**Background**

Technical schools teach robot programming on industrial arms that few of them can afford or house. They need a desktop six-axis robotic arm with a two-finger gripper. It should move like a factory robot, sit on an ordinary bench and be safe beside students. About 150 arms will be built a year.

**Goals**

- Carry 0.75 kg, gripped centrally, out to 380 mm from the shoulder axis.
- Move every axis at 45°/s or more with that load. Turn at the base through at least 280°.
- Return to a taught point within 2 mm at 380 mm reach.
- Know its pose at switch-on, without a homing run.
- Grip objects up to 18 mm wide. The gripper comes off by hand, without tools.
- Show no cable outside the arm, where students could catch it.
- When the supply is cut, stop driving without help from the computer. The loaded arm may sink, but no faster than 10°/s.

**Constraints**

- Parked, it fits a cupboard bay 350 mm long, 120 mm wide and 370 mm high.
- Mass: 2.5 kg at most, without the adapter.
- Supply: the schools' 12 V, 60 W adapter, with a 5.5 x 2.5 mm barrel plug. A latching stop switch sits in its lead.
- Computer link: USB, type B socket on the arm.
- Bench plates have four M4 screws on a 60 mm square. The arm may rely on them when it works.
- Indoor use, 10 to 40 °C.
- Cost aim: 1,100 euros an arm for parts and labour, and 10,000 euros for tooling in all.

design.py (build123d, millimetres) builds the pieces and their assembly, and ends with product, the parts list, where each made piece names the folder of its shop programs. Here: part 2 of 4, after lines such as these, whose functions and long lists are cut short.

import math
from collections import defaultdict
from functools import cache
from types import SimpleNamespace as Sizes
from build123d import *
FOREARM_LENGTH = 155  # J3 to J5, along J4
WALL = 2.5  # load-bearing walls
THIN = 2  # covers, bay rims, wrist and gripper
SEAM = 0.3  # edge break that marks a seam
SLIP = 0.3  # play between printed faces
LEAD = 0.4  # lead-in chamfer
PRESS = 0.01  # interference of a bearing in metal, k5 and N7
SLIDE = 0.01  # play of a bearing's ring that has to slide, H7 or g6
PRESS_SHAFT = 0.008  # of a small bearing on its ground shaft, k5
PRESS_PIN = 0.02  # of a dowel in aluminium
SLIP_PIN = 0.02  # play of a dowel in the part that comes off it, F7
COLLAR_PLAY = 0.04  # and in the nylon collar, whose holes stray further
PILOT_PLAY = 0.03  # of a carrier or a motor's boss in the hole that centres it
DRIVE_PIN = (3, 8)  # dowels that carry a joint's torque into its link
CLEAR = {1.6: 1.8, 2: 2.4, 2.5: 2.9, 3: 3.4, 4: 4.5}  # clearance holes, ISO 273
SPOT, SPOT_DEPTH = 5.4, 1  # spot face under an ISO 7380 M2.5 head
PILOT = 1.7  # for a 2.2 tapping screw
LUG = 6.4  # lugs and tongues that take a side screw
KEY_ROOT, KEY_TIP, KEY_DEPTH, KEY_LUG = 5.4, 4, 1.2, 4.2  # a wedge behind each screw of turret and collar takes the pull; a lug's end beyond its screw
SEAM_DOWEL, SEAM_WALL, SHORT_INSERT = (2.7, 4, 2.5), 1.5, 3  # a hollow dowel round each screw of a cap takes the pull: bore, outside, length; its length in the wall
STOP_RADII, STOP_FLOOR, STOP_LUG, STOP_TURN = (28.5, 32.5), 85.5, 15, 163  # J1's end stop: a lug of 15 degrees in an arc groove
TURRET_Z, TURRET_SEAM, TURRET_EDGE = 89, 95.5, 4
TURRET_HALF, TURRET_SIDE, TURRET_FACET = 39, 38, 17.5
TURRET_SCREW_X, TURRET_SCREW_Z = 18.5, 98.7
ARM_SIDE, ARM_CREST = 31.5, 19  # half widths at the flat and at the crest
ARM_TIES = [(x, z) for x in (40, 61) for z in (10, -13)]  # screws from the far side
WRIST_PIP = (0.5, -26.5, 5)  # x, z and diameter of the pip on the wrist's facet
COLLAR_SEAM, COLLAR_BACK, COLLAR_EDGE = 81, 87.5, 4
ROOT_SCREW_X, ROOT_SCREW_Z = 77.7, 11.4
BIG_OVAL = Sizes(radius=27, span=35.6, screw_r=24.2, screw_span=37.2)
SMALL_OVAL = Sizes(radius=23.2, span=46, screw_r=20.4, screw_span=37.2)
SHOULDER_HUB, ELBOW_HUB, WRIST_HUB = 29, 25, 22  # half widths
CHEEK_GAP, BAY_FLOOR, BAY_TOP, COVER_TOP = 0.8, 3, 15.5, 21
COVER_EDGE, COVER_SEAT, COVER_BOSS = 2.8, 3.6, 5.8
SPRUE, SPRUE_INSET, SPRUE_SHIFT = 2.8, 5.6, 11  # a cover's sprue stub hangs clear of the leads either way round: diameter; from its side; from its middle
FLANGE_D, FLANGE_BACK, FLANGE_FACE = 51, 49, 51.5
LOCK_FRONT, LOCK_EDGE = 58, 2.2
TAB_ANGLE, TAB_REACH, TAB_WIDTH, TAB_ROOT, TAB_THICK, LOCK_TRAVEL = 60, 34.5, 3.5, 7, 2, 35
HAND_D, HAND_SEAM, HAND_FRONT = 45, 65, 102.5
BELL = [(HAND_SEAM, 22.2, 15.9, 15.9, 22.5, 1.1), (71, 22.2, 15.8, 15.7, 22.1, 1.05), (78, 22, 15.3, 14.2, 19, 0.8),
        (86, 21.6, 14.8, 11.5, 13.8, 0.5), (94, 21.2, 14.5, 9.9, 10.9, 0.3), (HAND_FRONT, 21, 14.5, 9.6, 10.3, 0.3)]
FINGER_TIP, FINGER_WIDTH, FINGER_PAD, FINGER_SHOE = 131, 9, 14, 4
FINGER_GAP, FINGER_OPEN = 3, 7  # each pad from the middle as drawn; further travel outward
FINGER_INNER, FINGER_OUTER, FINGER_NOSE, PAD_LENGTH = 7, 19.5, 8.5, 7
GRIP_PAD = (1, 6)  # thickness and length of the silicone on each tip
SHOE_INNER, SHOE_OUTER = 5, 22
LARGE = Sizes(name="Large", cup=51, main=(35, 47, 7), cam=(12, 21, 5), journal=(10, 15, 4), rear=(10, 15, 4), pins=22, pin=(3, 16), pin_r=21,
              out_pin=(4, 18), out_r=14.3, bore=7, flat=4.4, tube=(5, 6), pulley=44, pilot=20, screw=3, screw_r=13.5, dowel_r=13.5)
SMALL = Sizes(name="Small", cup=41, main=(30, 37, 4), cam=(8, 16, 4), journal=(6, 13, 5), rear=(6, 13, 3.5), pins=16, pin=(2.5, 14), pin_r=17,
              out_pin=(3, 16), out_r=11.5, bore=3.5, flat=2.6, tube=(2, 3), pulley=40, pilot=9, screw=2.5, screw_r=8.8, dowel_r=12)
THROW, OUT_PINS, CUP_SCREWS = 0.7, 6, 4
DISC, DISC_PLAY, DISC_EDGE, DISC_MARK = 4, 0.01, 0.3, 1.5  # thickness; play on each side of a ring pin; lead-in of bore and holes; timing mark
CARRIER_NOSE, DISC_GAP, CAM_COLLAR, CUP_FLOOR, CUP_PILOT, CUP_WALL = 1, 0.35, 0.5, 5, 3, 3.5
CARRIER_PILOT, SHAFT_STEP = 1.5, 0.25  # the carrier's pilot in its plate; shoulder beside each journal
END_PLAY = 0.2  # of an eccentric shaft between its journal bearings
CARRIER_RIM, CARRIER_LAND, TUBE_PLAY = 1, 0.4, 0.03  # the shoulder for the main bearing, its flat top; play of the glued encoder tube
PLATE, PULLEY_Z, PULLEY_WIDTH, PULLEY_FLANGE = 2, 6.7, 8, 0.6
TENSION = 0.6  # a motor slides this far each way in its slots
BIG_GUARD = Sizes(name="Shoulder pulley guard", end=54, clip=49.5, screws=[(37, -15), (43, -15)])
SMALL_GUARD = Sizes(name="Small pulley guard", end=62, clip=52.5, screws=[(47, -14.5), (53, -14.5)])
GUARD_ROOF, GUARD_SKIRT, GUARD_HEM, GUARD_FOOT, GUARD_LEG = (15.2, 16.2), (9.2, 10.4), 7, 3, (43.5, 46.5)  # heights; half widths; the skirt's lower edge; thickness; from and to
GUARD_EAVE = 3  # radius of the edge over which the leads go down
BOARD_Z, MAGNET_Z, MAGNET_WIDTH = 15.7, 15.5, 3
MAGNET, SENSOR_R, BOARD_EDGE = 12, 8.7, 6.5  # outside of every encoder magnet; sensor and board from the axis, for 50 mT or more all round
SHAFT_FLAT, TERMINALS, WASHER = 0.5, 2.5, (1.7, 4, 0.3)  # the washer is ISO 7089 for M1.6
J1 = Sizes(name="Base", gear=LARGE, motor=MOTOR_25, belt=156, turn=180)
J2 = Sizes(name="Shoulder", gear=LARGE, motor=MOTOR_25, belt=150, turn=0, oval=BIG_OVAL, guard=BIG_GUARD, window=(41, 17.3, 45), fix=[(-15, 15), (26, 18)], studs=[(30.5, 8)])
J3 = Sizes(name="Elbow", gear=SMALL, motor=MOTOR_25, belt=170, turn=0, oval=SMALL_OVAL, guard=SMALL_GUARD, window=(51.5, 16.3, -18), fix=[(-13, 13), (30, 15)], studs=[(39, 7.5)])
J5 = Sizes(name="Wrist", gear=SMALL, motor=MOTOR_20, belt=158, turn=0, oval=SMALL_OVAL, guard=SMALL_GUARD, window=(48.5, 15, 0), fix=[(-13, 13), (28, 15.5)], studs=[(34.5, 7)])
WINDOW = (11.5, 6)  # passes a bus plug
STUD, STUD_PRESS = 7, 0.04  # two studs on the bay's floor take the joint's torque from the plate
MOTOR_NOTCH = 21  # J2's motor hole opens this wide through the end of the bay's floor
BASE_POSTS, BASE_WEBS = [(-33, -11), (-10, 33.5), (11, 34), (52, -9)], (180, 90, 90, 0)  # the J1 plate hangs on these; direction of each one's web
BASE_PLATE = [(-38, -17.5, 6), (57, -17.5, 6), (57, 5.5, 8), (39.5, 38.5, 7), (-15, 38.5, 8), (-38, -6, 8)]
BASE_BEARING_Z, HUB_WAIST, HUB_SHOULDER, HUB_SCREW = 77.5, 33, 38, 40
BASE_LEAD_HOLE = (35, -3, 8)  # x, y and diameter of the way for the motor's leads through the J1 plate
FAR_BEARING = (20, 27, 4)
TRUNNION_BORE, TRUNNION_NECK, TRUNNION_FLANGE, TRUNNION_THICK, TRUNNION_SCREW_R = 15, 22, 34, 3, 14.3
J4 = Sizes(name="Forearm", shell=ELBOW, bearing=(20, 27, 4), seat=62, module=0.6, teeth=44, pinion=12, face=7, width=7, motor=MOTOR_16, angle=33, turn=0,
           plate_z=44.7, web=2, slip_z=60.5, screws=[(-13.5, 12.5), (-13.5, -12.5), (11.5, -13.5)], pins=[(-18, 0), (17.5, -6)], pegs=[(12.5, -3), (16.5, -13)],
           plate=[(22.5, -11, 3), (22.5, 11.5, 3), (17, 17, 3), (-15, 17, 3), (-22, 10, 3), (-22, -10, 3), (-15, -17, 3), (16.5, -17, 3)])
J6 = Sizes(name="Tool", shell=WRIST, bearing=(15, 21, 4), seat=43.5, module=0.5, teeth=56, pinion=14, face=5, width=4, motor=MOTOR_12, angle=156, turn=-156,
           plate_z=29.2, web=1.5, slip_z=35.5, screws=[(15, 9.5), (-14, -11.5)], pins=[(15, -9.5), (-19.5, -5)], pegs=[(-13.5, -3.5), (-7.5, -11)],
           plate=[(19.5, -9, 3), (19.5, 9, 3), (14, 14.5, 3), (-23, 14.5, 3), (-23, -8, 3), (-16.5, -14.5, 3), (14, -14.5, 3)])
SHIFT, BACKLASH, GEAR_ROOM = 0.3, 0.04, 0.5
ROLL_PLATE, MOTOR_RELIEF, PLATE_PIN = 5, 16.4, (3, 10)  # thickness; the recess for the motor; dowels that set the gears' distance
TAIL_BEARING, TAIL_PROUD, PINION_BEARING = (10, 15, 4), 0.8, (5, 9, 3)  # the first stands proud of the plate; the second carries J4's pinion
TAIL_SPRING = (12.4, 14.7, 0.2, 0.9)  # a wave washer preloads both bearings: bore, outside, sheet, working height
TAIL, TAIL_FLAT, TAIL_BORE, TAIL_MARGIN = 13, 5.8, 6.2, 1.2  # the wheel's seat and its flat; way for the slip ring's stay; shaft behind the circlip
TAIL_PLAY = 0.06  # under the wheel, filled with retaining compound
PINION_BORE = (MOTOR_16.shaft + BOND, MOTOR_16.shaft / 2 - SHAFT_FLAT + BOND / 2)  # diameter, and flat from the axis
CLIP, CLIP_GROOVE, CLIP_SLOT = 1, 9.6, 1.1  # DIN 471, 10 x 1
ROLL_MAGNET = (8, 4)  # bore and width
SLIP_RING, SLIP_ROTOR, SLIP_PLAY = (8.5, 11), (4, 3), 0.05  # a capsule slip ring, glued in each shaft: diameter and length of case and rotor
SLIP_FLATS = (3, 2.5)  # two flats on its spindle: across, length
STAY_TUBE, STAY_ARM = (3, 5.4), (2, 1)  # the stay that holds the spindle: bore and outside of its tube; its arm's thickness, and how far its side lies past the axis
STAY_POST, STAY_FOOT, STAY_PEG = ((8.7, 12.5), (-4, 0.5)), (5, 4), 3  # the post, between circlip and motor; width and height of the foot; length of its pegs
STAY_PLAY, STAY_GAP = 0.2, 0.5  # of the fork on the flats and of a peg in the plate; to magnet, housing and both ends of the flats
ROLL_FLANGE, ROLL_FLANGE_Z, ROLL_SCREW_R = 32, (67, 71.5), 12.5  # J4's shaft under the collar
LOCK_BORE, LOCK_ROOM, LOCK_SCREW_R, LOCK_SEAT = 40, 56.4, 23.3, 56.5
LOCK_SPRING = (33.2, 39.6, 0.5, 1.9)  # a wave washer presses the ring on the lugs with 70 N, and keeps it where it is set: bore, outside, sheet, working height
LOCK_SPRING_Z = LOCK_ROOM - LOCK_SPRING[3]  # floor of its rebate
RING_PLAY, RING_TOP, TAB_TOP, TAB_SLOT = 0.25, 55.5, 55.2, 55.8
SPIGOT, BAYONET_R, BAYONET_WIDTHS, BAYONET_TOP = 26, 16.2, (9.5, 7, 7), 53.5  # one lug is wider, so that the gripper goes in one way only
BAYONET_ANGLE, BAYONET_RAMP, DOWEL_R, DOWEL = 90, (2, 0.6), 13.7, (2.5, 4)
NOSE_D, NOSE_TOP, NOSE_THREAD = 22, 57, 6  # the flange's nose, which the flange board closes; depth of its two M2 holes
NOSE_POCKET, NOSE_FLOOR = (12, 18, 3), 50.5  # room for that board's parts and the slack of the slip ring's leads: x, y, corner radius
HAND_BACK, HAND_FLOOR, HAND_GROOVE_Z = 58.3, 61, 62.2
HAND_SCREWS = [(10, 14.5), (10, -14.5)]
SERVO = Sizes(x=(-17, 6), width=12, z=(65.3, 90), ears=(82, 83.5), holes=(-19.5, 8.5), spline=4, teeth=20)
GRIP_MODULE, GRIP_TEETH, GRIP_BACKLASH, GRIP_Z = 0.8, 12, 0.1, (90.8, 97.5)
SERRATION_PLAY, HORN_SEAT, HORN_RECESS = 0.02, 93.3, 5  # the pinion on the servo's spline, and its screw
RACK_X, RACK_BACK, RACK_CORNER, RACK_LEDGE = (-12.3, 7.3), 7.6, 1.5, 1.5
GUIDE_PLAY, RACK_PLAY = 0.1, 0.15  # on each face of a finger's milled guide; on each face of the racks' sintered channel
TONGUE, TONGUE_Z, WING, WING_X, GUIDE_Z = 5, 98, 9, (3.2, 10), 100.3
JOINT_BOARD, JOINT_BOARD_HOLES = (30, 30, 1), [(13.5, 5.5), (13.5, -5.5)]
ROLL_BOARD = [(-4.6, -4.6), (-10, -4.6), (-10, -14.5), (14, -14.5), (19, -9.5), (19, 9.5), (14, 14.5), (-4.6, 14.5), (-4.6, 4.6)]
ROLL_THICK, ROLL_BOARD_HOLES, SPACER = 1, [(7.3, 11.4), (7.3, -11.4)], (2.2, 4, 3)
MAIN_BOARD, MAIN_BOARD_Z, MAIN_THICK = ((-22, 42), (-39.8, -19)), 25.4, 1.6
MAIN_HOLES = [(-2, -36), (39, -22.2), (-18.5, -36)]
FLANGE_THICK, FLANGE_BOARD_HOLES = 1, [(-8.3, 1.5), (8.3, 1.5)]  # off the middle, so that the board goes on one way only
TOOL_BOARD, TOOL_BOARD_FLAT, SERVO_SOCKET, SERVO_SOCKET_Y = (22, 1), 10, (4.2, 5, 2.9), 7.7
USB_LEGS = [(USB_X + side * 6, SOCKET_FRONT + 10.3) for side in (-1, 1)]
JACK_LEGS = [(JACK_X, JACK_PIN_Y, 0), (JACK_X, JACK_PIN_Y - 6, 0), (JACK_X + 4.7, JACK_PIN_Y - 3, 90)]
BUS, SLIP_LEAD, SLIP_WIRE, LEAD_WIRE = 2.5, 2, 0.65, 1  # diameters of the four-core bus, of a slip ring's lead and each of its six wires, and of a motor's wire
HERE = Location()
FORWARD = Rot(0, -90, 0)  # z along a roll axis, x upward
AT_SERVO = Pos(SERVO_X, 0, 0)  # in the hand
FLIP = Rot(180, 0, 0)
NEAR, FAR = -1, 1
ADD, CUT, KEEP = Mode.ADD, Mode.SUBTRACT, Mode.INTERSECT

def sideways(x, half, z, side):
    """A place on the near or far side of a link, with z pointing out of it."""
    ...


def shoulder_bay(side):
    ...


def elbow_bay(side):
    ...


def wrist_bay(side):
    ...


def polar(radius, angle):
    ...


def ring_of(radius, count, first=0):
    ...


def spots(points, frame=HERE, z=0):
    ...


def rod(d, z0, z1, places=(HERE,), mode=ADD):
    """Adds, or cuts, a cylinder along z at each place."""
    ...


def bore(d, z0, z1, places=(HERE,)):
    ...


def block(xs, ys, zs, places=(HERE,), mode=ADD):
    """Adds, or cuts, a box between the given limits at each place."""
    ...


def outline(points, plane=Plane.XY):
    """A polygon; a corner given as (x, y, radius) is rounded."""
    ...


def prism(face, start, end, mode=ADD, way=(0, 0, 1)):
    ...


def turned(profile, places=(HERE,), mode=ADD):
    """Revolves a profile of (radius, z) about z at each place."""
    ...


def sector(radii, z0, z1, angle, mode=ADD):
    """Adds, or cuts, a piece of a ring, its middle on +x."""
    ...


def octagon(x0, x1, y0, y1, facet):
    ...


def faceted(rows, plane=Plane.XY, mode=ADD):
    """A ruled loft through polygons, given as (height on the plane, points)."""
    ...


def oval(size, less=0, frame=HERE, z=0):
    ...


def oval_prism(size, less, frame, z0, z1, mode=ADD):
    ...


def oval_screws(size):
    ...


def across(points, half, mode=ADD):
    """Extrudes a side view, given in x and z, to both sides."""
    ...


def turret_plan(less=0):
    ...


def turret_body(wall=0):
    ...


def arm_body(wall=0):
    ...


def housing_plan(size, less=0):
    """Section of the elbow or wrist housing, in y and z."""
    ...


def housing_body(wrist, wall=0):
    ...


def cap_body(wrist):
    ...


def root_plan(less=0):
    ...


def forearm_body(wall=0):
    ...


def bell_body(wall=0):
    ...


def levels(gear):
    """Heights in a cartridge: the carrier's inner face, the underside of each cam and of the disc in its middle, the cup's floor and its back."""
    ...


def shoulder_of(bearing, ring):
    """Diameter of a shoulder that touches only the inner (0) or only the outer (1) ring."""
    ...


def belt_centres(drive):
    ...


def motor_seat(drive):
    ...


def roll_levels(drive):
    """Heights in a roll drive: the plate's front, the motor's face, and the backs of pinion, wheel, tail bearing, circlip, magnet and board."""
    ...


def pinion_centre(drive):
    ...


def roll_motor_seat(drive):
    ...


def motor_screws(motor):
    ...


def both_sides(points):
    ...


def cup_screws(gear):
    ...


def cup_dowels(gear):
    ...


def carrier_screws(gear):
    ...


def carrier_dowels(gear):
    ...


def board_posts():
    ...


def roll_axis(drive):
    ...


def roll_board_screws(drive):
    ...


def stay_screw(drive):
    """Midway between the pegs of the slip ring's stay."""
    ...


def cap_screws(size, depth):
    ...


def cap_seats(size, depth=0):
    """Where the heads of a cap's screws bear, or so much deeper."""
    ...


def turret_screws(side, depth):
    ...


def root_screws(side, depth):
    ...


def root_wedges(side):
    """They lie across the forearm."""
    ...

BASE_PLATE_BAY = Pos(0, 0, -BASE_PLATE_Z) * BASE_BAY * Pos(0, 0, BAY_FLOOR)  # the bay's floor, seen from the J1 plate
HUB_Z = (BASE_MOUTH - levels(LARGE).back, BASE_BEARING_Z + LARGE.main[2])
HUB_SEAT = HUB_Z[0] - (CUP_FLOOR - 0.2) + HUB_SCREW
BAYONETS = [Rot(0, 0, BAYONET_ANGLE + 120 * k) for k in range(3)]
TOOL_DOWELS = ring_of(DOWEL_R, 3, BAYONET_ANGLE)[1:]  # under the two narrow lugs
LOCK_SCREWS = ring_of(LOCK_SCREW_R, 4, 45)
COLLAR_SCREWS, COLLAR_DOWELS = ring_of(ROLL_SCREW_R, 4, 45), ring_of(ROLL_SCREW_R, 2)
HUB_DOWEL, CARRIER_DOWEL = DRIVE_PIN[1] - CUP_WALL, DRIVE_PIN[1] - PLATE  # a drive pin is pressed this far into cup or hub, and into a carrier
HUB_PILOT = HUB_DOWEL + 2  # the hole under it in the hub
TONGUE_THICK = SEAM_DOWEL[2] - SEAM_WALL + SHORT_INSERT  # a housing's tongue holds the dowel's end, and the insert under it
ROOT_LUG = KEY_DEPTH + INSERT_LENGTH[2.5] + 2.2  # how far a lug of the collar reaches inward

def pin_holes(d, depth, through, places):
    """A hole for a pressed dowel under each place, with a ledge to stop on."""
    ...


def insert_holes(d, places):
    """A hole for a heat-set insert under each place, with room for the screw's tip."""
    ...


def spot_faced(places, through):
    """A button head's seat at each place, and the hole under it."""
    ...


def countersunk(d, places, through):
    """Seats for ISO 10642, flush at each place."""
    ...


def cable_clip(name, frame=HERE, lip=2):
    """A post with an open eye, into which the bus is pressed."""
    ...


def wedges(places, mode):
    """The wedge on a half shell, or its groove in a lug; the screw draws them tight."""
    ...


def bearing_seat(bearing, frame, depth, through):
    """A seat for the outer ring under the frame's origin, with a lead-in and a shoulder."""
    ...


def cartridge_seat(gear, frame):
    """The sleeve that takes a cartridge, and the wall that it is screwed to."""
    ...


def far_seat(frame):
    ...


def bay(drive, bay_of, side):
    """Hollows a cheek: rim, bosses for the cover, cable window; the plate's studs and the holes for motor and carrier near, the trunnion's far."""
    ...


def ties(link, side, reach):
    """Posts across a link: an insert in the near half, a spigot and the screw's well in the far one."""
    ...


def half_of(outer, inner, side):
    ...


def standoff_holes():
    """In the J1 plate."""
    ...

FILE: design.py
def make_base_motor_plate():
    with BuildPart() as plate:
        prism(outline(BASE_PLATE), 0, PLATE)
        bore(CLEAR[3], 0, PLATE, spots(BASE_POSTS))
        bore(2, 0, PLATE, spots(standoff_holes()))
        bore(BASE_LEAD_HOLE[2], 0, PLATE, spots([BASE_LEAD_HOLE[:2]]))
        drive_holes(J1, BASE_PLATE_BAY)
    return plate.part


def hub_outside():
    height, journal = HUB_Z[1] - HUB_Z[0], (LARGE.main[0] + PRESS) / 2
    seat = height - LARGE.main[2]
    return [(HUB_WAIST / 2, 0), (HUB_WAIST / 2, seat - 4.5), (HUB_SHOULDER / 2, seat - 2), (HUB_SHOULDER / 2, seat), (journal, seat), (journal, height - LEAD), (journal - LEAD, height)]


def hub_inside():
    height, r = HUB_Z[1] - HUB_Z[0], LARGE.pilot / 2
    return [(r + LEAD, height), (r, height - LEAD), (r, LEAD), (r + LEAD, 0)]


def make_base_hub():
    """Joins the J1 cup to the turret plate and runs in the upper bearing."""
    with BuildPart() as hub:
        turned(hub_outside() + hub_inside())
        height = HUB_Z[1] - HUB_Z[0]
        bore(CLEAR[3], 0, height, spots(cup_screws(LARGE)))
        bore(DRIVE_PIN[0] + SLIP_PIN, 0, CUP_WALL + 1.5, spots(cup_dowels(LARGE)))
        pin_holes(DRIVE_PIN[0], HUB_DOWEL, HUB_PILOT, spots(cup_dowels(LARGE), z=height))
    return hub.part


# ======== Turret
def make_turret_plate():
    with BuildPart() as plate:
        faceted([(TURRET_Z, turret_plan(TURRET_EDGE)), (TURRET_Z + TURRET_EDGE, turret_plan()), (TURRET_SEAM - SEAM, turret_plan()), (TURRET_SEAM, turret_plan(SEAM))])
        rod(HUB_SHOULDER, HUB_Z[1], TURRET_Z)  # bears on the inner ring
        rod(LARGE.pilot - SLIP, HUB_Z[1] - 3, HUB_Z[1])
        sector(STOP_RADII, STOP_FLOOR + SLIP, TURRET_Z, STOP_LUG)  # J1's stop lug
        turned([(0, HUB_Z[1] - 3), (6, HUB_Z[1] - 3), (6, TURRET_SEAM - 2), (8, TURRET_SEAM), (0, TURRET_SEAM)], mode=CUT)  # way for the bus
        bore(6.2, HUB_SEAT, TURRET_SEAM, spots(cup_screws(LARGE)))
        bore(CLEAR[3], HUB_Z[1], HUB_SEAT, spots(cup_screws(LARGE)))
        bore(DRIVE_PIN[0] + SLIP_PIN, HUB_Z[1], TURRET_SEAM, spots(cup_dowels(LARGE)))
        cable_clip("Turret")
        for side in (NEAR, FAR):  # a lug behind each low screw
            y = side * (TURRET_SIDE - WALL)
            for x in (-TURRET_SCREW_X, TURRET_SCREW_X):
                block((x - LUG / 2, x + LUG / 2), (y, y - side * 9), (TURRET_SEAM, TURRET_SCREW_Z + KEY_LUG))
            wedges(turret_screws(side, WALL), CUT)
            insert_holes(2.5, turret_screws(side, WALL + KEY_DEPTH))
    return plate.part


def turret_half(side):
    with BuildPart() as half:
        half_of(turret_body(), turret_body(WALL), side)
        bay(J2, shoulder_bay, side)
        if side == NEAR:  # the floor ends bluntly on each side of the motor
            block((belt_centres(J2) + J2.motor.offset, BIG_OVAL.span + BIG_OVAL.radius), (-MOTOR_NOTCH / 2, MOTOR_NOTCH / 2), (CHEEK_GAP, BAY_FLOOR), [shoulder_bay(NEAR)], CUT)
        ties("Turret", side, SHOULDER_HUB + CHEEK_GAP + 1)
        block((-LUG / 2 - SLIP, LUG / 2 + SLIP), (-KEY_LUG - SLIP, KEY_LUG + SLIP), (-9, 0), turret_screws(side, WALL), CUT)
        wedges(turret_screws(side, WALL), ADD)
        spot_faced(turret_screws(side, SPOT_DEPTH), WALL + KEY_DEPTH)
    return half.part


def make_turret_near_half():
    return turret_half(NEAR)


def make_turret_far_half():
    return turret_half(FAR)


# ======== Upper arm
def arm_half(side):
    with BuildPart() as half:
        half_of(arm_body(), arm_body(WALL), side)
        bay(J3, elbow_bay, side)
        ties("Upper arm", side, ARM_SIDE - 1)
        for x in {x for x, _ in ARM_TIES}:  # a rib between each pair of posts
            block((x - 0.8, x + 0.8), (side * 20, side * (ARM_SIDE - 1)), (ARM_TIES[1][1] + 3, ARM_TIES[0][1] - 3))
        if side == NEAR:
            cartridge_seat(LARGE, sideways(0, SHOULDER_HUB, 0, NEAR))
        else:
            far_seat(sideways(0, SHOULDER_HUB, 0, FAR))
            cable_clip("Upper arm")
    return half.part


def make_upper_arm_near_half():
    return arm_half(NEAR)


def make_upper_arm_far_half():
    return arm_half(FAR)


# ======== Elbow and wrist: a housing round the pitch joint, a cap round the roll joint
def housing(drive, hub_face):
    size, wrist = drive.shell, drive is J6
    with BuildPart() as shell:
        add(housing_body(wrist))
        if wrist:
            x, z, d = WRIST_PIP
            with Locations([(x, side * (size.side - size.facet + z - size.bottom - 0.9), z + 0.9) for side in (NEAR, FAR)]):
                Sphere(d / 2)
        add(housing_body(wrist, size.wall), mode=CUT)
        tongues = cap_screws(size, size.wall)  # tongues that reach into the cap
        block((-KEY_LUG, size.seam - size.screw_x + 5), (-LUG / 2, LUG / 2), (-TONGUE_THICK, 0), tongues)
        block((size.seam - size.screw_x + 0.3, size.seam - size.screw_x + 5), (-LUG / 2, LUG / 2), (0, 0.6), tongues)
        bore(3.5, -TONGUE_THICK, 0, tongues)
        bore(SEAM_DOWEL[1] + SLIP_PIN, SEAM_WALL - SEAM_DOWEL[2], 0, tongues)
        cable_clip("Wrist in" if wrist else "Elbow in")  # in sight through the far bearing
        cartridge_seat(SMALL, sideways(0, hub_face, 0, NEAR))
        far_seat(sideways(0, hub_face, 0, FAR))
        if wrist:  # room for the magnet and the stay's arm, and a way for the slip ring's lead
            tail = roll_levels(drive).magnet
            bore(MAGNET + 2, tail - GEAR_ROOM, tail + 1, [roll_axis(drive)])
            block((-SLIP_LEAD, SLIP_LEAD), (-0.75 * SLIP_LEAD, SLIP_LEAD), (SMALL.dowel_r + 3, tail), [roll_axis(drive)], CUT)
            side = STAY_ARM[1] + STAY_GAP
            block((-STAY_POST[0][1] - STAY_GAP, STAY_TUBE[1] / 2 + STAY_GAP), (-side, side), (tail - STAY_ARM[0] - 2 * STAY_GAP, tail), [roll_axis(drive)], CUT)
    return shell.part


def cap(drive):
    """The front of a roll drive's gear case; the motor plate closes it."""
    size, axis, z = drive.shell, roll_axis(drive), roll_levels(drive)
    pinion = spots([pinion_centre(drive)], axis)
    with BuildPart() as shell:
        add(cap_body(drive is J6))
        prism(outline(housing_plan(size, size.wall), Plane.YZ), -z.front, size.seam, CUT, (1, 0, 0))  # ahead of this the cap is the gear case
        bore(drive.module * (drive.teeth + 2 - 2 * SHIFT) + 2 * GEAR_ROOM, z.front, z.room, [axis])
        bore(drive.module * (drive.pinion + 2 + 2 * SHIFT) + 4 * GEAR_ROOM, z.front, max(z.room, z.motor + drive.motor.reach + GEAR_ROOM), pinion)
        bore(drive.bearing[0] + 2 * GEAR_ROOM, z.room, drive.seat, [axis])
        bearing_seat(drive.bearing, axis * Pos(0, 0, -size.front), -size.front - drive.seat, -size.front - drive.seat + SLIP)
        if drive is J4:
            bearing_seat(PINION_BEARING, pinion[0] * Pos(0, 0, z.room) * FLIP, PINION_BEARING[2], PINION_BEARING[2] + SLIP)
        else:  # room for the heads of the motor's screws
            bore(WASHER[1] + 2 * GEAR_ROOM, z.front, z.pinion, spots(motor_screws(drive.motor), axis * Pos(0, 0, -z.motor) * roll_motor_seat(drive)))
        insert_holes(2, [p * FLIP for p in spots(drive.screws, axis, z.front)])
        bore(PLATE_PIN[0] + SLIP_PIN, z.front, drive.plate_z + PLATE_PIN[1] + 1.5, spots(drive.pins, axis))
        block((-KEY_LUG - SLIP, 10), (-LUG / 2 - 0.15, LUG / 2 + 0.15), (-TONGUE_THICK, 0), cap_screws(size, size.wall), CUT)
        bore(SPOT, 0, size.wall, cap_seats(size))
        bore(SEAM_DOWEL[1] + SLIP_PIN, -SEAM_WALL, 0, cap_seats(size))
    return shell.part


def make_elbow_housing():
    return housing(J4, ELBOW_HUB)


def make_elbow_cap():
    return cap(J4)


def make_wrist_housing():
    return housing(J6, WRIST_HUB)


def make_wrist_cap():
    return cap(J6)


# ======== Forearm
COLLAR_AXIS = Pos(FOREARM_LENGTH, 0, 0) * FORWARD  # J4's frame, seen from the forearm


def make_forearm_collar():
    with BuildPart() as collar:
        faceted([(COLLAR_SEAM, root_plan(SEAM)), (COLLAR_SEAM + SEAM, root_plan()), (COLLAR_BACK - COLLAR_EDGE, root_plan()), (COLLAR_BACK, root_plan(COLLAR_EDGE))], Plane.YZ)
        for side in (NEAR, FAR):  # a lug behind each root screw
            block((-KEY_LUG, COLLAR_SEAM - ROOT_SCREW_X), (-LUG / 2, LUG / 2), (-ROOT_LUG, 0), root_screws(side, WALL))
            wedges(root_wedges(side), CUT)
            insert_holes(2.5, root_screws(side, WALL + KEY_DEPTH))
        bore(ROLL_FLANGE + SLIP, ROLL_FLANGE_Z[0], ROLL_FLANGE_Z[1], [COLLAR_AXIS])  # centres on the J4 shaft
        bore(WINDOW[0], ROLL_FLANGE_Z[1], ROLL_FLANGE_Z[1] + 5, [COLLAR_AXIS])
        bore(CLEAR[2.5], ROLL_FLANGE_Z[1], ROLL_FLANGE_Z[1] + 5, spots(COLLAR_SCREWS, COLLAR_AXIS))
        bore(DRIVE_PIN[0] + COLLAR_PLAY, ROLL_FLANGE_Z[1], ROLL_FLANGE_Z[1] + 5, spots(COLLAR_DOWELS, COLLAR_AXIS))
    return collar.part


def forearm_half(side):
    with BuildPart() as half:
        half_of(forearm_body(), forearm_body(WALL), side)
        bay(J5, wrist_bay, side)
        ties("Forearm", side, WRIST_HUB + CHEEK_GAP + 1)
        block((-KEY_LUG - SLIP, LUG), (-LUG / 2 - 0.15, LUG / 2 + 0.15), (-ROOT_LUG - SLIP, 0), root_screws(side, WALL), CUT)
        wedges(root_wedges(side), ADD)
        spot_faced(root_screws(side, SPOT_DEPTH), WALL + KEY_DEPTH)
        if side == NEAR:
            cable_clip("Forearm")
    return half.part


def make_forearm_near_half():
    return forearm_half(NEAR)


def make_forearm_far_half():
    return forearm_half(FAR)


# ======== Covers, moulded with 2 degrees of draft; z = 0 is the rim
def cover_outside(size):
    height = COVER_TOP - BAY_TOP
    with BuildPart() as body:
        loft([oval(size, 0.15), oval(size, 0.25, z=height - COVER_EDGE), oval(size, COVER_EDGE, z=height)], ruled=True)
    return body.part


def sprue_place(size):
    return size.span / 2 - SPRUE_SHIFT, SPRUE_INSET - size.radius


def cover_room(size):
    height = COVER_TOP - BAY_TOP - THIN
    with BuildPart() as room:
        loft([oval(size, THIN + 0.1), oval(size, THIN + 0.2, z=height - 1.6), oval(size, THIN + 1.7, z=height)], ruled=True)
        turned([(0, 0), (3.9, 0), (4.1, height), (0, height)], spots(oval_screws(size)), CUT)
        turned([(0, 0), (SPRUE / 2, 0), (SPRUE / 2 + 0.1, height), (0, height)], spots([sprue_place(size)]), CUT)
    return room.part


def cover_screw_holes(size):
    with BuildPart() as holes:
        turned([(0, 0), (CLEAR[2.5] / 2, 0), (CLEAR[2.5] / 2 + 0.06, COVER_SEAT), (SPOT / 2 - 0.1, COVER_SEAT), (SPOT / 2, COVER_SEAT + 2.5), (0, COVER_SEAT + 2.5)], spots(oval_screws(size)))
    return holes.part


def cover(size):
    with BuildPart() as lid:
        add(cover_outside(size))
        add(cover_room(size), mode=CUT)
        add(cover_screw_holes(size), mode=CUT)
    return lid.part


def make_shoulder_cover():
    return cover(BIG_OVAL)


def make_small_cover():
    return cover(SMALL_OVAL)


# ======== Motor plates
def drive_holes(drive, frame):
    """Cuts a plate for the carrier, and slots for the motor to slide in."""
    gear, motor = drive.gear, drive.motor
    bore(gear.journal[1] + 1.2, 0, PLATE, [frame])
    bore(CLEAR[2.5], 0, PLATE, spots(carrier_screws(gear), frame))
    bore(DRIVE_PIN[0] + SLIP_PIN, 0, PLATE, spots(carrier_dowels(gear), frame))
    with BuildSketch() as slots:
        SlotCenterToCenter(2 * TENSION, motor.boss[0] + SLIP)
        with Locations(motor_screws(motor)):
            SlotCenterToCenter(2 * TENSION, CLEAR[motor.screw])
    extrude(frame * Pos(0, 0, -BAY_FLOOR) * motor_seat(drive) * slots.sketch, amount=PLATE, mode=CUT)


def bay_plate_threads(drive):
    return both_sides(drive.fix) + drive.guard.screws


def bay_plate(drive):
    size = drive.oval
    with BuildPart() as plate:
        oval_prism(size, THIN + SLIP, HERE, 0, PLATE)
        bore(COVER_BOSS + 1.2, 0, PLATE, spots(oval_screws(size)))
        x, y, slant = drive.window
        wide, deep = (abs(reach) + WINDOW[1] / 2 + SLIP for reach in polar((WINDOW[0] - WINDOW[1]) / 2, slant))
        left = min(x - wide, (size.span + size.screw_span) / 2)
        prism(outline([(left, y - deep, 3), (x + wide, y - deep, 3), (x + wide, size.radius), (left, size.radius)]), 0, PLATE, CUT)  # notch for the cables
        bore(STUD, 0, PLATE, spots(both_sides(drive.studs)))
        bore(5 + SLIP, 0, PLATE, spots(board_posts()))
        bore(2, 0, PLATE, spots(bay_plate_threads(drive)))
        drive_holes(drive, HERE)
    return plate.part


def roll_motor_screws(drive):
    """On the front of its plate."""
    return spots(motor_screws(drive.motor), Pos(0, 0, -drive.plate_z) * roll_motor_seat(drive), drive.web)


def tail_seat():
    """Diameter and depth of the plate's seat for the tail bearing and its wave washer."""
    return TAIL_BEARING[1] + SLIDE, TAIL_BEARING[2] - TAIL_PROUD + TAIL_SPRING[3]


def motor_corner(drive):
    """On the motor's axis, with x and y toward the plate's nearest corner."""
    return Pos(*pinion_centre(drive)) * Rot(0, 0, 90 * (drive.angle // 90))


def roll_plate(drive):
    """Carries the motor and the tail bearing, so that one piece sets the gears' distance."""
    (seat, depth), motor, r = tail_seat(), motor_corner(drive), MOTOR_RELIEF / 2
    with BuildPart() as plate:
        prism(outline(drive.plate), 0, ROLL_PLATE)
        bore(TAIL_SPRING[0], 0, ROLL_PLATE)
        bore(seat, 0, depth)
        lead_in(seat, 0, -1)
        prism(motor * outline([(-r, -r, r), (2 * r, -r), (2 * r, 2 * r), (-r, 2 * r)]), 0, ROLL_PLATE - drive.web, CUT)
        bore(drive.motor.boss[0] + PILOT_PLAY, 0, ROLL_PLATE, [motor])
        if drive is J4:  # flush heads let the pinion sit close to the gearbox's bearing
            countersunk(drive.motor.screw, roll_motor_screws(drive), drive.web)
        else:
            bore(CLEAR[drive.motor.screw], -drive.web, 0, roll_motor_screws(drive))
        bore(CLEAR[2], 0, ROLL_PLATE, spots(drive.screws + drive.pegs))
        bore(PLATE_PIN[0] - PRESS_PIN, 0, ROLL_PLATE, spots(drive.pins))
        bore(2, 0, ROLL_PLATE, spots([*roll_board_screws(drive), stay_screw(drive)]))
    return plate.part


def make_shoulder_motor_plate():
    return bay_plate(J2)


def make_elbow_motor_plate():
    return bay_plate(J3)


def make_wrist_motor_plate():
    return bay_plate(J5)


def make_forearm_motor_plate():
    return roll_plate(J4)


def make_tool_motor_plate():
    return roll_plate(J6)

# ======== Pulley guards, in a bay's frame
def pulley_guard(size):
    """A hood from the board's end over belt and motor pulley. The leads lie on its roof, and the one that crosses is clipped there."""
    (inner, outer), (under, top), plate = GUARD_SKIRT, GUARD_ROOF, BAY_FLOOR + PLATE
    start, (first, y), last = BOARD_EDGE + JOINT_BOARD[0] + 0.5, size.screws[0], size.screws[1][0]
    hood = [(-outer, GUARD_HEM), (-inner, GUARD_HEM), (-inner, under), (inner, under, GUARD_EAVE - (outer - inner)), (inner, GUARD_HEM), (outer, GUARD_HEM), (outer, top, GUARD_EAVE), (-outer, top)]
    with BuildPart() as guard:
        prism(outline(hood, Plane.YZ), start, size.end, way=(1, 0, 0))
        block(GUARD_LEG, GUARD_SKIRT, (plate, GUARD_HEM))
        prism(outline([(first - 3, y - 2.6, 2), (last + 3, y - 2.6, 2), (last + 3, -outer - 1), (first - 3, -outer - 1)]), plate, plate + GUARD_FOOT)
        block((max(start, first - 3), last + 3), (-outer - 1.6, -outer), (GUARD_HEM, under))
        bore(CLEAR[2], plate, plate + GUARD_FOOT, spots(size.screws))
        cable_clip(size.name, lip=BUS / 2)
    return guard.part


def make_shoulder_pulley_guard():
    return pulley_guard(BIG_GUARD)


def make_small_pulley_guard():
    return pulley_guard(SMALL_GUARD)


# ======== Cycloid cartridge, packed with NLGI 1 lithium grease with MoS2
def cup_outside(gear):
    z, r, pilot = levels(gear), gear.cup / 2, (gear.pilot - 0.05) / 2
    return [(r - LEAD, 0), (r, -LEAD), (r, z.back + LEAD), (r - LEAD, z.back), (pilot, z.back), (pilot, z.back - CUP_PILOT + LEAD), (pilot - LEAD, z.back - CUP_PILOT)]


def cup_inside(gear):
    z, main, rear = levels(gear), (gear.main[1] - PRESS) / 2, (gear.rear[1] - PRESS) / 2
    room, relief, seat = gear.pin_r + 0.4, shoulder_of(gear.rear, 1) / 2, z.floor - gear.rear[2]
    return [(main + LEAD, 0), (main, -LEAD), (main, -gear.main[2]), (room, -gear.main[2]), (room, z.floor),
            (rear + LEAD, z.floor), (rear, z.floor - LEAD), (rear, seat), (relief, seat), (relief, seat - 0.4)]


def cup(gear):
    """The pin ring and the output in one: it takes the main bearing, the ring pins, the shaft's rear bearing and the encoder tube."""
    z, inside, outside = levels(gear), cup_inside(gear), cup_outside(gear)
    with BuildPart() as part:
        turned([*outside, (0, outside[-1][1]), (0, inside[-1][1]), *inside[::-1]])
        bore(gear.tube[1] + TUBE_PLAY, z.back - CUP_PILOT, z.floor)
        bore(gear.pin[0] - PRESS_PIN, z.back, -gear.main[2], spots(ring_of(gear.pin_r, gear.pins)))  # the pins stop on the press's anvil, flush with the back
        bore(gear.screw, z.back, z.floor, spots(cup_screws(gear)))
        pin_holes(DRIVE_PIN[0], HUB_DOWEL, CUP_FLOOR, [p * FLIP for p in spots(cup_dowels(gear), z=z.back)])
    return part.part


def carrier_outside(gear):
    """From the pilot to the nose; the rim is the main bearing's shoulder."""
    z, r, rim, pilot = levels(gear), (gear.main[0] + PRESS) / 2, gear.main[0] / 2 + CARRIER_RIM, (gear.journal[1] + 1) / 2
    top = BAY_FLOOR + CARRIER_PILOT
    return [(pilot - LEAD, top), (pilot, top - LEAD), (pilot, BAY_FLOOR), (r - LEAD, BAY_FLOOR), (r, BAY_FLOOR - LEAD), (r, CARRIER_LAND + CARRIER_RIM),
            (rim, CARRIER_LAND), (rim, 0), (r, 0), (r, z.lip + LEAD), (r - LEAD, z.lip)]


def carrier_inside(gear):
    z, seat, through = levels(gear), (gear.journal[1] - PRESS) / 2, shoulder_of(gear.journal, 1) / 2
    return [(seat + LEAD, z.lip), (seat, z.lip + LEAD), (seat, z.lip + gear.journal[2]), (through, z.lip + gear.journal[2]), (through, BAY_FLOOR + CARRIER_PILOT)]


def out_pin_depth(gear):
    z = levels(gear)
    return z.discs[1] + gear.out_pin[1] - z.lip


def carrier(gear):
    """Bolted and dowelled to the motor plate; its six pins keep the discs from turning."""
    lip = levels(gear).lip
    with BuildPart() as part:
        turned(carrier_outside(gear) + carrier_inside(gear))
        pin_holes(gear.out_pin[0], out_pin_depth(gear), BAY_FLOOR - lip, [p * FLIP for p in spots(ring_of(gear.out_r, OUT_PINS), z=lip)])
        pin_holes(DRIVE_PIN[0], CARRIER_DOWEL, BAY_FLOOR - lip, spots(carrier_dowels(gear), z=BAY_FLOOR))
        bore(2.5, lip, BAY_FLOOR, spots(carrier_screws(gear)))
    return part.part


def shaft_shoulders(gear):
    """Heights of the rear and the front journal's shoulder."""
    z = levels(gear)
    return z.floor + END_PLAY / 2, z.lip - END_PLAY / 2


def eccentric_shaft(gear):
    """Hollow, with two opposed cams and a flat for the pulley."""
    z, r, top, width = levels(gear), (gear.journal[0] - SLIDE) / 2, PULLEY_Z + PULLEY_WIDTH, gear.cam[2]
    end, step, collar = z.floor - gear.rear[2], gear.journal[0] / 2 + SHAFT_STEP, gear.cam[0] / 2 + THROW + 0.2
    rear, front = shaft_shoulders(gear)
    with BuildPart() as shaft:
        turned([(0, end), (r - 0.3, end), (r, end + 0.3), (r, rear), (step, rear), (step, z.cams[1] + width), (collar, z.cams[1] + width), (collar, z.cams[0]),
                (step, z.cams[0]), (step, front), (r, front), (r, top - 0.3), (r - 0.3, top), (0, top)])
        for way, low in zip((1, -1), z.cams):
            rod(gear.cam[0] + PRESS_SHAFT, low, low + width, [Pos(way * THROW, 0, 0)])
        bore(gear.bore, end, top)
        block((-r, r), (gear.flat, 2 * r), (PULLEY_Z, top), mode=CUT)
    return shaft.part


def cycloid(gear, t, less):
    """The path of a ring pin's centre, seen from the disc, at t radians, moved inward by `less`."""
    n = gear.pins
    point = Vector(gear.pin_r * math.cos(t) - THROW * math.cos(n * t), gear.pin_r * math.sin(t) - THROW * math.sin(n * t))
    normal = Vector(gear.pin_r * math.cos(t) - n * THROW * math.cos(n * t), gear.pin_r * math.sin(t) - n * THROW * math.sin(n * t))
    return point - normal.normalized() * less


def disc_hole(gear):
    return gear.out_pin[0] + 2 * THROW + 0.025


def disc_mark(gear):
    return polar(gear.out_r, 180 / OUT_PINS)


def cycloid_disc(gear):
    """One lobe fewer than the cup has pins. The two discs go in with their marks up and opposite each other."""
    count = 24 * (gear.pins - 1)
    with BuildPart() as disc:
        with BuildSketch():
            with BuildLine():
                Spline([cycloid(gear, 2 * math.pi * k / count, gear.pin[0] / 2 + DISC_PLAY) for k in range(count)], periodic=True)
            make_face()
        extrude(amount=DISC)
        bore(gear.cam[1] - PRESS, 0, DISC)
        bore(disc_hole(gear), 0, DISC, spots(ring_of(gear.out_r, OUT_PINS)))
        chamfer(disc.edges().filter_by(GeomType.CIRCLE), DISC_EDGE)
        turned([(0, 0), (DISC_MARK / 2, 0), (0, -DISC_MARK / 2)], spots([disc_mark(gear)], z=DISC), CUT)
    return disc.part


def tube_length(gear):
    return MAGNET_Z + MAGNET_WIDTH - (levels(gear).back - CUP_PILOT)


def encoder_tube(gear):
    """Brings the output's angle back through the hollow shaft; at J1 it also guards the bus."""
    with BuildPart() as tube:
        rod(gear.tube[1], 0, tube_length(gear))
        bore(gear.tube[0], 0, tube_length(gear))
    return tube.part


def make_large_cup():
    return cup(LARGE)


def make_small_cup():
    return cup(SMALL)


def make_large_carrier():
    return carrier(LARGE)


def make_small_carrier():
    return carrier(SMALL)


def make_large_eccentric_shaft():
    return eccentric_shaft(LARGE)


def make_small_eccentric_shaft():
    return eccentric_shaft(SMALL)


def make_large_cycloid_disc():
    return cycloid_disc(LARGE)


def make_small_cycloid_disc():
    return cycloid_disc(SMALL)


def make_large_encoder_tube():
    return encoder_tube(LARGE)


def make_small_encoder_tube():
    return encoder_tube(SMALL)


def trunnion_outside():
    r, end, top = (FAR_BEARING[0] - SLIDE) / 2, -FAR_BEARING[2], BAY_FLOOR + TRUNNION_THICK
    return [(r - LEAD, end), (r, end + LEAD), (r, 0), (TRUNNION_NECK / 2, 0), (TRUNNION_NECK / 2, BAY_FLOOR), (TRUNNION_FLANGE / 2, BAY_FLOOR), (TRUNNION_FLANGE / 2, top)]


def trunnion_inside():
    r, end, top = TRUNNION_BORE / 2, -FAR_BEARING[2], BAY_FLOOR + TRUNNION_THICK
    return [(r + 1.5, top), (r, top - 1.5), (r, end + 0.2), (r + 0.2, end)]


def make_trunnion():
    """The far bearing's journal, which slides into the inner ring up to its neck; the bus passes through it."""
    with BuildPart() as part:
        turned(trunnion_outside() + trunnion_inside())
        bore(2.5, BAY_FLOOR, BAY_FLOOR + TRUNNION_THICK, spots(ring_of(TRUNNION_SCREW_R, 3, 60)))
    return part.part


# ======== Roll drives, their gears in the same grease
def roll_shaft_outside(drive):
    """From the magnet's nose, over tail journal, wheel seat and front journal, to the flange's face."""
    z, nose, rear, tail = roll_levels(drive), ROLL_MAGNET[0] / 2, (TAIL_BEARING[0] + PRESS_SHAFT) / 2, (TAIL - TAIL_PLAY) / 2
    collar, journal, neck = shoulder_of(TAIL_BEARING, 0) / 2, (drive.bearing[0] + PRESS) / 2, shoulder_of(drive.bearing, 0) / 2
    behind, ahead, seat, wheel, front = z.magnet + ROLL_MAGNET[1], z.tail + TAIL_BEARING[2], z.front + LEAD, z.wheel + drive.width, drive.seat + drive.bearing[2]
    flange, back, face = (ROLL_FLANGE, *ROLL_FLANGE_Z) if drive is J4 else (FLANGE_D, FLANGE_BACK, FLANGE_FACE)
    return [(nose - 0.2, z.magnet), (nose, z.magnet + 0.2), (nose, behind), (rear - 0.2, behind), (rear, behind + 0.2), (rear, ahead), (collar, ahead),
            (collar, seat), (tail - 0.2, seat), (tail, seat + 0.2), (tail, wheel), (journal - 0.3, wheel), (journal, wheel + 0.3), (journal, front),
            (neck, front), (neck, back), (flange / 2 - LEAD, back), (flange / 2, back + LEAD), (flange / 2, face - SEAM), (flange / 2 - SEAM, face)]


def roll_shaft_nose(drive):
    """What stands on the flange's face: at J6 the nose that leads the gripper in."""
    r = NOSE_D / 2
    return [(r, FLANGE_FACE), (r, NOSE_TOP - LEAD), (r - LEAD, NOSE_TOP)] if drive is J6 else []


def nose_pocket():
    x, y, radius = NOSE_POCKET
    return outline([(i * x / 2, j * y / 2, radius) for i, j in ((-1, -1), (1, -1), (1, 1), (-1, 1))])


def roll_shaft(drive):
    outside, z = roll_shaft_outside(drive), roll_levels(drive)
    profile = outside + roll_shaft_nose(drive)
    face, top = outside[-1][1], profile[-1][1]
    with BuildPart() as shaft:
        turned([*profile, (TAIL_BORE / 2, top), (TAIL_BORE / 2, z.magnet)])
        lead_in(TAIL_BORE, z.magnet, -1)
        turned([(CLIP_GROOVE / 2, z.tail - CLIP_SLOT), (TAIL, z.tail - CLIP_SLOT), (TAIL, z.tail), (CLIP_GROOVE / 2, z.tail)], mode=CUT)
        block((-TAIL, TAIL), (TAIL_FLAT, TAIL), (z.front, z.wheel + drive.width), mode=CUT)
        bore(SLIP_RING[0] + SLIP_PLAY, drive.slip_z, top)
        if drive is J4:
            bore(2.5, ROLL_FLANGE_Z[0], face, spots(COLLAR_SCREWS))
            bore(DRIVE_PIN[0] - PRESS_PIN, ROLL_FLANGE_Z[0], face, spots(COLLAR_DOWELS))
        else:
            prism(nose_pocket(), NOSE_FLOOR, top, CUT)
            bore(2, top - NOSE_THREAD, top, spots(FLANGE_BOARD_HOLES))
            bore(2, FLANGE_BACK, face, spots(LOCK_SCREWS))
            bore(DOWEL[0] - PRESS_PIN, FLANGE_BACK, face, spots(TOOL_DOWELS))
    return shaft.part


def make_forearm_shaft():
    return roll_shaft(J4)


def make_tool_flange():
    return roll_shaft(J6)


def slip_ring_stay(drive):
    """Stands on the motor plate and reaches round the magnet into the shaft. Its tube sleeves the lead, and its fork takes the ring's drag from the spindle's flats."""
    way, (width, height), plate = (1 if drive is J4 else -1), STAY_FOOT, drive.plate_z
    (inner, outer), (low, high), (thick, side), r = *STAY_POST, STAY_ARM, STAY_TUBE[1] / 2
    front = roll_levels(drive).magnet - STAY_GAP
    back, root = front - thick, drive.slip_z - SLIP_ROTOR[1] - STAY_GAP
    tip, jaw, peg = root + SLIP_FLATS[1], (SLIP_FLATS[0] + STAY_PLAY) / 2, (CLEAR[2] - STAY_PLAY) / 2
    fork = [(jaw, root), (jaw, tip - LEAD), (jaw + LEAD, tip)]
    with BuildPart() as stay:
        with BuildSketch(Plane.XY.offset(plate)):
            SlotCenterPoint(stay_screw(drive), drive.pegs[0], width)
        extrude(amount=-height)
        turned([(0, plate), (peg, plate), (peg, plate + STAY_PEG - LEAD), (peg - LEAD, plate + STAY_PEG), (0, plate + STAY_PEG)], spots(drive.pegs))
        block((way * inner, way * outer), (low, high), (front, plate))
        prism(outline([(0, -side), (way * outer, -side), (way * outer, high), (0, r)]), back, front)
        rod(STAY_TUBE[1], back, tip)
        bore(STAY_TUBE[0], back, tip)
        lead_in(STAY_TUBE[0], back, -1)
        prism(outline(fork + [(-y, z) for y, z in fork[::-1]], Plane.YZ), -r, r, CUT, (1, 0, 0))
        bore(CLEAR[2], plate - height, plate, spots([stay_screw(drive)]))
        if drive is J6:  # clears the sleeve of J5's cartridge
            block((-r, r), (-r, -side), (back, front + STAY_GAP), mode=CUT)
    return stay.part


def make_forearm_slip_ring_stay():
    return slip_ring_stay(J4)


def make_tool_slip_ring_stay():
    return slip_ring_stay(J6)


def gear_outline(module, teeth, shift, backlash=BACKLASH):
    """Involute teeth of 20 degrees, the first one on +x."""
    pressure, pitch = math.radians(20), module * teeth / 2
    base, tip, root = pitch * math.cos(pressure), pitch + module * (1 + shift), pitch - module * (1.25 - shift)

    def half_angle(radius):
        a = math.acos(min(base / radius, 1))
        thick = module * (math.pi / 2 + 2 * shift * math.tan(pressure)) - backlash
        return math.degrees(thick / (2 * pitch) + math.tan(pressure) - pressure - math.tan(a) + a)

    radii = (root, (max(base, root) + tip) / 2, tip)
    with BuildSketch() as sketch:
        with BuildLine():
            for k in range(teeth):
                middle = 360 * k / teeth
                rising, falling = ([polar(r, middle + way * half_angle(r)) for r in radii] for way in (-1, 1))
                ThreePointArc(*rising)
                ThreePointArc(rising[2], polar(tip, middle), falling[2])
                ThreePointArc(*falling[::-1])
                Line(falling[0], polar(root, middle + 360 / teeth - half_angle(root)))
        make_face()
    return sketch.face()


def d_bore(d, flat, z0, z1):
    """A bore with one flat, toward +y."""
    with BuildSketch() as sketch:
        Circle(d / 2)
        with Locations((0, flat + d / 2)):
            Rectangle(d, d, mode=CUT)
    prism(sketch.face(), z0, z1, CUT)


def lead_in(d, z, way):
    """Countersinks a bore's mouth at z; way is 1 if the mouth looks up."""
    turned([(0, z), (d / 2 + LEAD, z), (0, z - way * (d / 2 + LEAD))], mode=CUT)


def roll_wheel(drive):
    with BuildPart() as wheel:
        prism(gear_outline(drive.module, drive.teeth, -SHIFT), 0, drive.width)
        d_bore(TAIL, TAIL_FLAT + TAIL_PLAY / 2, 0, drive.width)
        lead_in(TAIL, drive.width, 1)
    return wheel.part


def make_forearm_wheel():
    return roll_wheel(J4)


def make_tool_wheel():
    return roll_wheel(J6)


def pinion_journal():
    """Diameter and length of the end that runs in the cap."""
    return PINION_BEARING[0] - SLIDE, LEAD + PINION_BEARING[2]


def roll_pinion(drive):
    with BuildPart() as pinion:
        prism(gear_outline(drive.module, drive.pinion, SHIFT), 0, drive.face)
        if drive is J4:
            d, length = pinion_journal()
            turned([(0, drive.face), (d / 2, drive.face), (d / 2, drive.face + length - 0.2), (d / 2 - 0.2, drive.face + length), (0, drive.face + length)])
        d_bore(*PINION_BORE, 0, 2 * drive.face)
        lead_in(PINION_BORE[0], 0, -1)
    return pinion.part


def make_forearm_pinion():
    return roll_pinion(J4)


def make_roll_pinion():
    return roll_pinion(J6)


# ======== Tool lock: the ring turns by its tab, and its flange covers the gripper's three lugs
def bayonet_notches(places, z0, z1):
    with BuildPart() as notches:
        for place, width in zip(places, BAYONET_WIDTHS):
            block((0, 2 * BAYONET_R), (-width / 2 - SLIP, width / 2 + SLIP), (z0, z1), [place])
        rod(2 * (BAYONET_R + SLIP), z0, z1, mode=KEEP)
        rod(SPIGOT + 2 * SLIP, z0, z1)
    add(notches.part, mode=CUT)


def tab_half(x):
    """The tab tapers from the ring to its tip."""
    return (TAB_WIDTH + (TAB_ROOT - TAB_WIDTH) * (TAB_REACH - x) / (TAB_REACH - LOCK_BORE / 2)) / 2


def make_lock_housing():
    r = FLANGE_D / 2
    with BuildPart() as part:
        turned([(LOCK_BORE / 2 + LEAD, FLANGE_FACE), (r - SEAM, FLANGE_FACE), (r, FLANGE_FACE + SEAM), (r, LOCK_FRONT - LOCK_EDGE), (r - LOCK_EDGE, LOCK_FRONT),
                (0, LOCK_FRONT), (0, LOCK_ROOM), (LOCK_BORE / 2, LOCK_ROOM), (LOCK_BORE / 2, FLANGE_FACE + LEAD)])
        bayonet_notches(BAYONETS, LOCK_ROOM, LOCK_FRONT)
        ends = [Rot(0, 0, TAB_ANGLE + turn) * Pos(x, way * tab_half(x)) for turn, way, x in ((0, -1, 15), (0, -1, 32), (LOCK_TRAVEL, 1, 32), (LOCK_TRAVEL, 1, 15))]
        prism(outline([(p.position.X, p.position.Y) for p in ends]), FLANGE_FACE, TAB_SLOT, CUT)  # the tab's slot
        bore(4.2, LOCK_SEAT, LOCK_FRONT, spots(LOCK_SCREWS))
        bore(CLEAR[2], FLANGE_FACE, LOCK_SEAT, spots(LOCK_SCREWS))
    return part.part


def make_lock_ring():
    r, rebate, low = LOCK_BORE / 2 - RING_PLAY, LOCK_SPRING[0] / 2 - 0.2, FLANGE_FACE + RING_PLAY
    skirt, root, step = BAYONET_R + 0.4, r - 1, LOCK_BORE / 2 + SLIP
    with BuildPart() as tab:
        prism(outline([(x, way * tab_half(x)) for x, way in ((root, -1), (TAB_REACH, -1), (TAB_REACH, 1), (root, 1))]), low, TAB_TOP)
        across([(root, low), (FLANGE_D / 2, low), (TAB_REACH, TAB_TOP - TAB_THICK), (TAB_REACH, TAB_TOP), (step, TAB_TOP), (step, LOCK_SPRING_Z), (root, LOCK_SPRING_Z)], TAB_ROOT, KEEP)
        rod(TAB_WIDTH + 0.8, TAB_TOP - TAB_THICK, TAB_TOP + 1, [Pos(TAB_REACH - 1.2, 0, 0)])
    with BuildPart() as ring:
        turned([(skirt, low), (r, low), (r, LOCK_SPRING_Z), (rebate, LOCK_SPRING_Z), (rebate, RING_TOP), (0, RING_TOP), (0, BAYONET_TOP), (skirt, BAYONET_TOP)])
        bayonet_notches([Rot(0, 0, -LOCK_TRAVEL) * p for p in BAYONETS], BAYONET_TOP, RING_TOP)
        add(Rot(0, 0, TAB_ANGLE) * tab.part)
    return ring.part


# ======== Gripper
def make_gripper_base():
    r, room = HAND_D / 2, TOOL_BOARD[0] / 2 + SLIP
    with BuildPart() as base:
        turned([(room, FLANGE_FACE), (SPIGOT / 2 - LEAD, FLANGE_FACE), (SPIGOT / 2, FLANGE_FACE + LEAD), (SPIGOT / 2, HAND_BACK), (r - 2, HAND_BACK), (r, HAND_BACK + 2),
                (r, HAND_SEAM - SEAM), (r - SEAM, HAND_SEAM), (room - 1.2, HAND_SEAM), (room - 1.2, HAND_FLOOR + TOOL_BOARD[1]), (room, HAND_FLOOR + TOOL_BOARD[1])])
        block((-5.5, 5.5), (-room, -TOOL_BOARD_FLAT - 0.1), (HAND_FLOOR - 1, HAND_FLOOR + TOOL_BOARD[1]))  # a flat clocks the board
        with BuildPart():  # bayonet lugs, with ramps that lift the lock ring
            for place, width in zip(BAYONETS, BAYONET_WIDTHS):
                half = [(width / 2, FLANGE_FACE), (width / 2, BAYONET_TOP - BAYONET_RAMP[1]), (width / 2 - BAYONET_RAMP[0], BAYONET_TOP)]
                extrude(place * outline(half + [(-y, z) for y, z in half[::-1]], Plane.YZ.offset(SPIGOT / 2 - 1.2)), amount=BAYONET_R, dir=Plane(place).x_dir)
            rod(2 * BAYONET_R, FLANGE_FACE, BAYONET_TOP, mode=KEEP)
        with BuildSketch(Plane.XZ.rotated((0, 0, 15))):  # the grip groove along one side
            with Locations((r + 0.2, HAND_GROOVE_Z)):
                Circle(1.4)
        revolve(axis=Axis.Z, revolution_arc=150, mode=CUT)
        with Locations([(*polar(r + 4.8, angle), HAND_GROOVE_Z - 1) for angle in (5, 175)]):  # a thumb scallop at each of its ends
            Sphere(6, mode=CUT)
        bore(DOWEL[0] + SLIP_PIN, FLANGE_FACE, BAYONET_TOP + 1, spots(TOOL_DOWELS))
        for x, way in zip(SERVO.holes, (-1, 1)):  # two posts for the servo
            block((x - way * 2.2, x + way * 2.1), (-2.8, 2.8), (HAND_SEAM, SERVO.ears[0]), [AT_SERVO])
        bore(PILOT, SERVO.ears[0] - 6.5, SERVO.ears[0], spots([(x, 0) for x in SERVO.holes], AT_SERVO))
        screws = [Rot(0, 0, turn) * p for turn in (0, 180) for p in spots(HAND_SCREWS)]
        bore(4.6, HAND_BACK, HAND_BACK + 2.5, screws)
        bore(CLEAR[2], HAND_BACK, HAND_SEAM, screws)
    return base.part


def make_gripper_shell():
    """One half of the bell; the two meet in the middle of its broad sides."""
    with BuildPart() as shell:
        add(bell_body())
        with BuildPart(mode=CUT):
            add(bell_body(THIN))
            block((-30, 30), (-30, 30), (GUIDE_Z, HAND_FRONT + 1), mode=CUT)
            way, low, end = RACK_BACK + RACK_PLAY, GRIP_Z[0] - RACK_PLAY, FINGER_GAP - RACK_X[0] + SLIP  # each rack runs in a channel
            block((-30, 30), (way, 30), (low, GUIDE_Z), [HERE, Rot(0, 0, 180)], CUT)
            prism(outline(octagon(-end, end, -way, way, RACK_CORNER)), low, GUIDE_Z)
            block((-30, 30), (SERVO.width / 2 + SLIP, 30), (low - RACK_LEDGE, low), [HERE, Rot(0, 0, 180)], CUT)
            rod(6.6, HAND_SEAM - 1, HAND_SEAM + 8, spots(HAND_SCREWS), CUT)  # screw bosses
            block((WING_X[1] + FINGER_OPEN, 30), (-10, 10), (TONGUE_Z - SLIP, GUIDE_Z), mode=CUT)  # stop for the open finger
        block((0, 30), (-30, 30), (HAND_SEAM - 1, HAND_FRONT + 1), mode=KEEP)
        block((0, 30), (-TONGUE / 2 - GUIDE_PLAY, TONGUE / 2 + GUIDE_PLAY), (TONGUE_Z - SLIP, HAND_FRONT), mode=CUT)
        bore(PILOT, HAND_SEAM, HAND_SEAM + 6.8, spots(HAND_SCREWS))
    return shell.part


def make_finger():
    low, under, face = HAND_FRONT + GUIDE_PLAY, GUIDE_Z - GUIDE_PLAY, FINGER_GAP + GRIP_PAD[0]
    shoe, pad = low + FINGER_SHOE, FINGER_TIP - PAD_LENGTH
    pitch, datum = math.pi * GRIP_MODULE, GRIP_MODULE * (GRIP_TEETH / 2 + SHIFT)
    with BuildPart() as finger:
        block((SHOE_INNER, SHOE_OUTER), (-FINGER_PAD / 2, FINGER_PAD / 2), (low, shoe))
        chamfer(finger.edges().filter_by(Axis.Z), 0.8)
        across([(FINGER_INNER, shoe), (FINGER_OUTER, shoe), (FINGER_NOSE, FINGER_TIP), (FINGER_INNER, FINGER_TIP)], FINGER_WIDTH / 2)
        pocket = outline([(FINGER_INNER + 1.3, shoe + 0.8), (FINGER_OUTER - 1.8, shoe + 0.8), (FINGER_INNER + 3.1, pad - 1), (FINGER_INNER + 1.3, pad - 1)], Plane.XZ)
        for side in (-1, 1):
            prism(pocket, 1.2, FINGER_WIDTH, CUT, (0, side, 0))
        across([(face, pad + 0.8), (face + 0.8, pad), (FINGER_INNER + 0.5, pad), (FINGER_INNER + 0.5, FINGER_TIP), (face, FINGER_TIP)], FINGER_PAD / 2)
        block((WING_X[0], BELL[-1][1]), (-TONGUE / 2, TONGUE / 2), (TONGUE_Z, low))
        block(WING_X, (-WING / 2, WING / 2), (TONGUE_Z, under))  # wings under the front wall, and the rack, whose back bears there too
        (left, right), bevel = RACK_X, RACK_BACK - RACK_CORNER
        with BuildPart():
            block((WING_X[0], right), (0, RACK_BACK), (TONGUE_Z, under))
            block(RACK_X, (WING / 2 + 0.6, RACK_BACK), (GRIP_Z[1], under))
            block(RACK_X, (datum - GRIP_MODULE, RACK_BACK), GRIP_Z)
            prism(outline([(left, 0), (right, 0), (right, bevel), (right - RACK_CORNER, RACK_BACK), (left + RACK_CORNER, RACK_BACK), (left, bevel)]), GRIP_Z[0], under, KEEP)
        flank = [(pitch / 4 + 0.06 - h * math.tan(math.radians(20)), datum + h) for h in (-GRIP_MODULE, 1.25 * GRIP_MODULE)]
        with BuildSketch(Plane.XY.offset(GRIP_Z[0])):
            with Locations([(k * pitch, 0) for k in range(-5, 4)]):
                Polygon(*flank, *[(-x, y) for x, y in flank[::-1]], align=None)
        extrude(amount=GRIP_Z[1] - GRIP_Z[0], mode=CUT)
    return finger.part


def serration(play=0):
    """The servo's output spline."""
    return [polar(SERVO.spline / 2 + play - 0.2 * (k % 2), 180 * k / SERVO.teeth) for k in range(2 * SERVO.teeth)]


def make_gripper_pinion():
    with BuildPart() as pinion:
        prism(gear_outline(GRIP_MODULE, GRIP_TEETH, SHIFT, GRIP_BACKLASH), 0, GRIP_Z[1] - GRIP_Z[0])
        prism(outline(serration(SERRATION_PLAY)), 0, GRIP_Z[1] - GRIP_Z[0], CUT)
        bore(HORN_RECESS, HORN_SEAT - GRIP_Z[0], GRIP_Z[1] - GRIP_Z[0])
    return pinion.part


# ======== Bare circuit boards
def make_joint_board():
    length, width, thick = JOINT_BOARD
    with BuildPart() as board:
        block((0, length), (-width / 2, width / 2), (0, thick))
        bore(CLEAR[2], 0, thick, spots(JOINT_BOARD_HOLES))
    return board.part


def make_roll_board():
    with BuildPart() as board:
        prism(outline(ROLL_BOARD), 0, ROLL_THICK)
        bore(2 * math.hypot(*ROLL_BOARD[0]), 0, ROLL_THICK)
        bore(CLEAR[2], 0, ROLL_THICK, spots(ROLL_BOARD_HOLES))
    return board.part


def make_main_board():
    with BuildPart() as board:
        block(*MAIN_BOARD, (0, MAIN_THICK))
        bore(CLEAR[2], 0, MAIN_THICK, spots(MAIN_HOLES))
        bore(2.3, 0, MAIN_THICK, spots(USB_LEGS))
        with BuildSketch():
            with Locations([Pos(x, y) * Rot(0, 0, turn) for x, y, turn in JACK_LEGS]):
                SlotOverall(3, 1)
        extrude(amount=MAIN_THICK, mode=CUT)
    return board.part
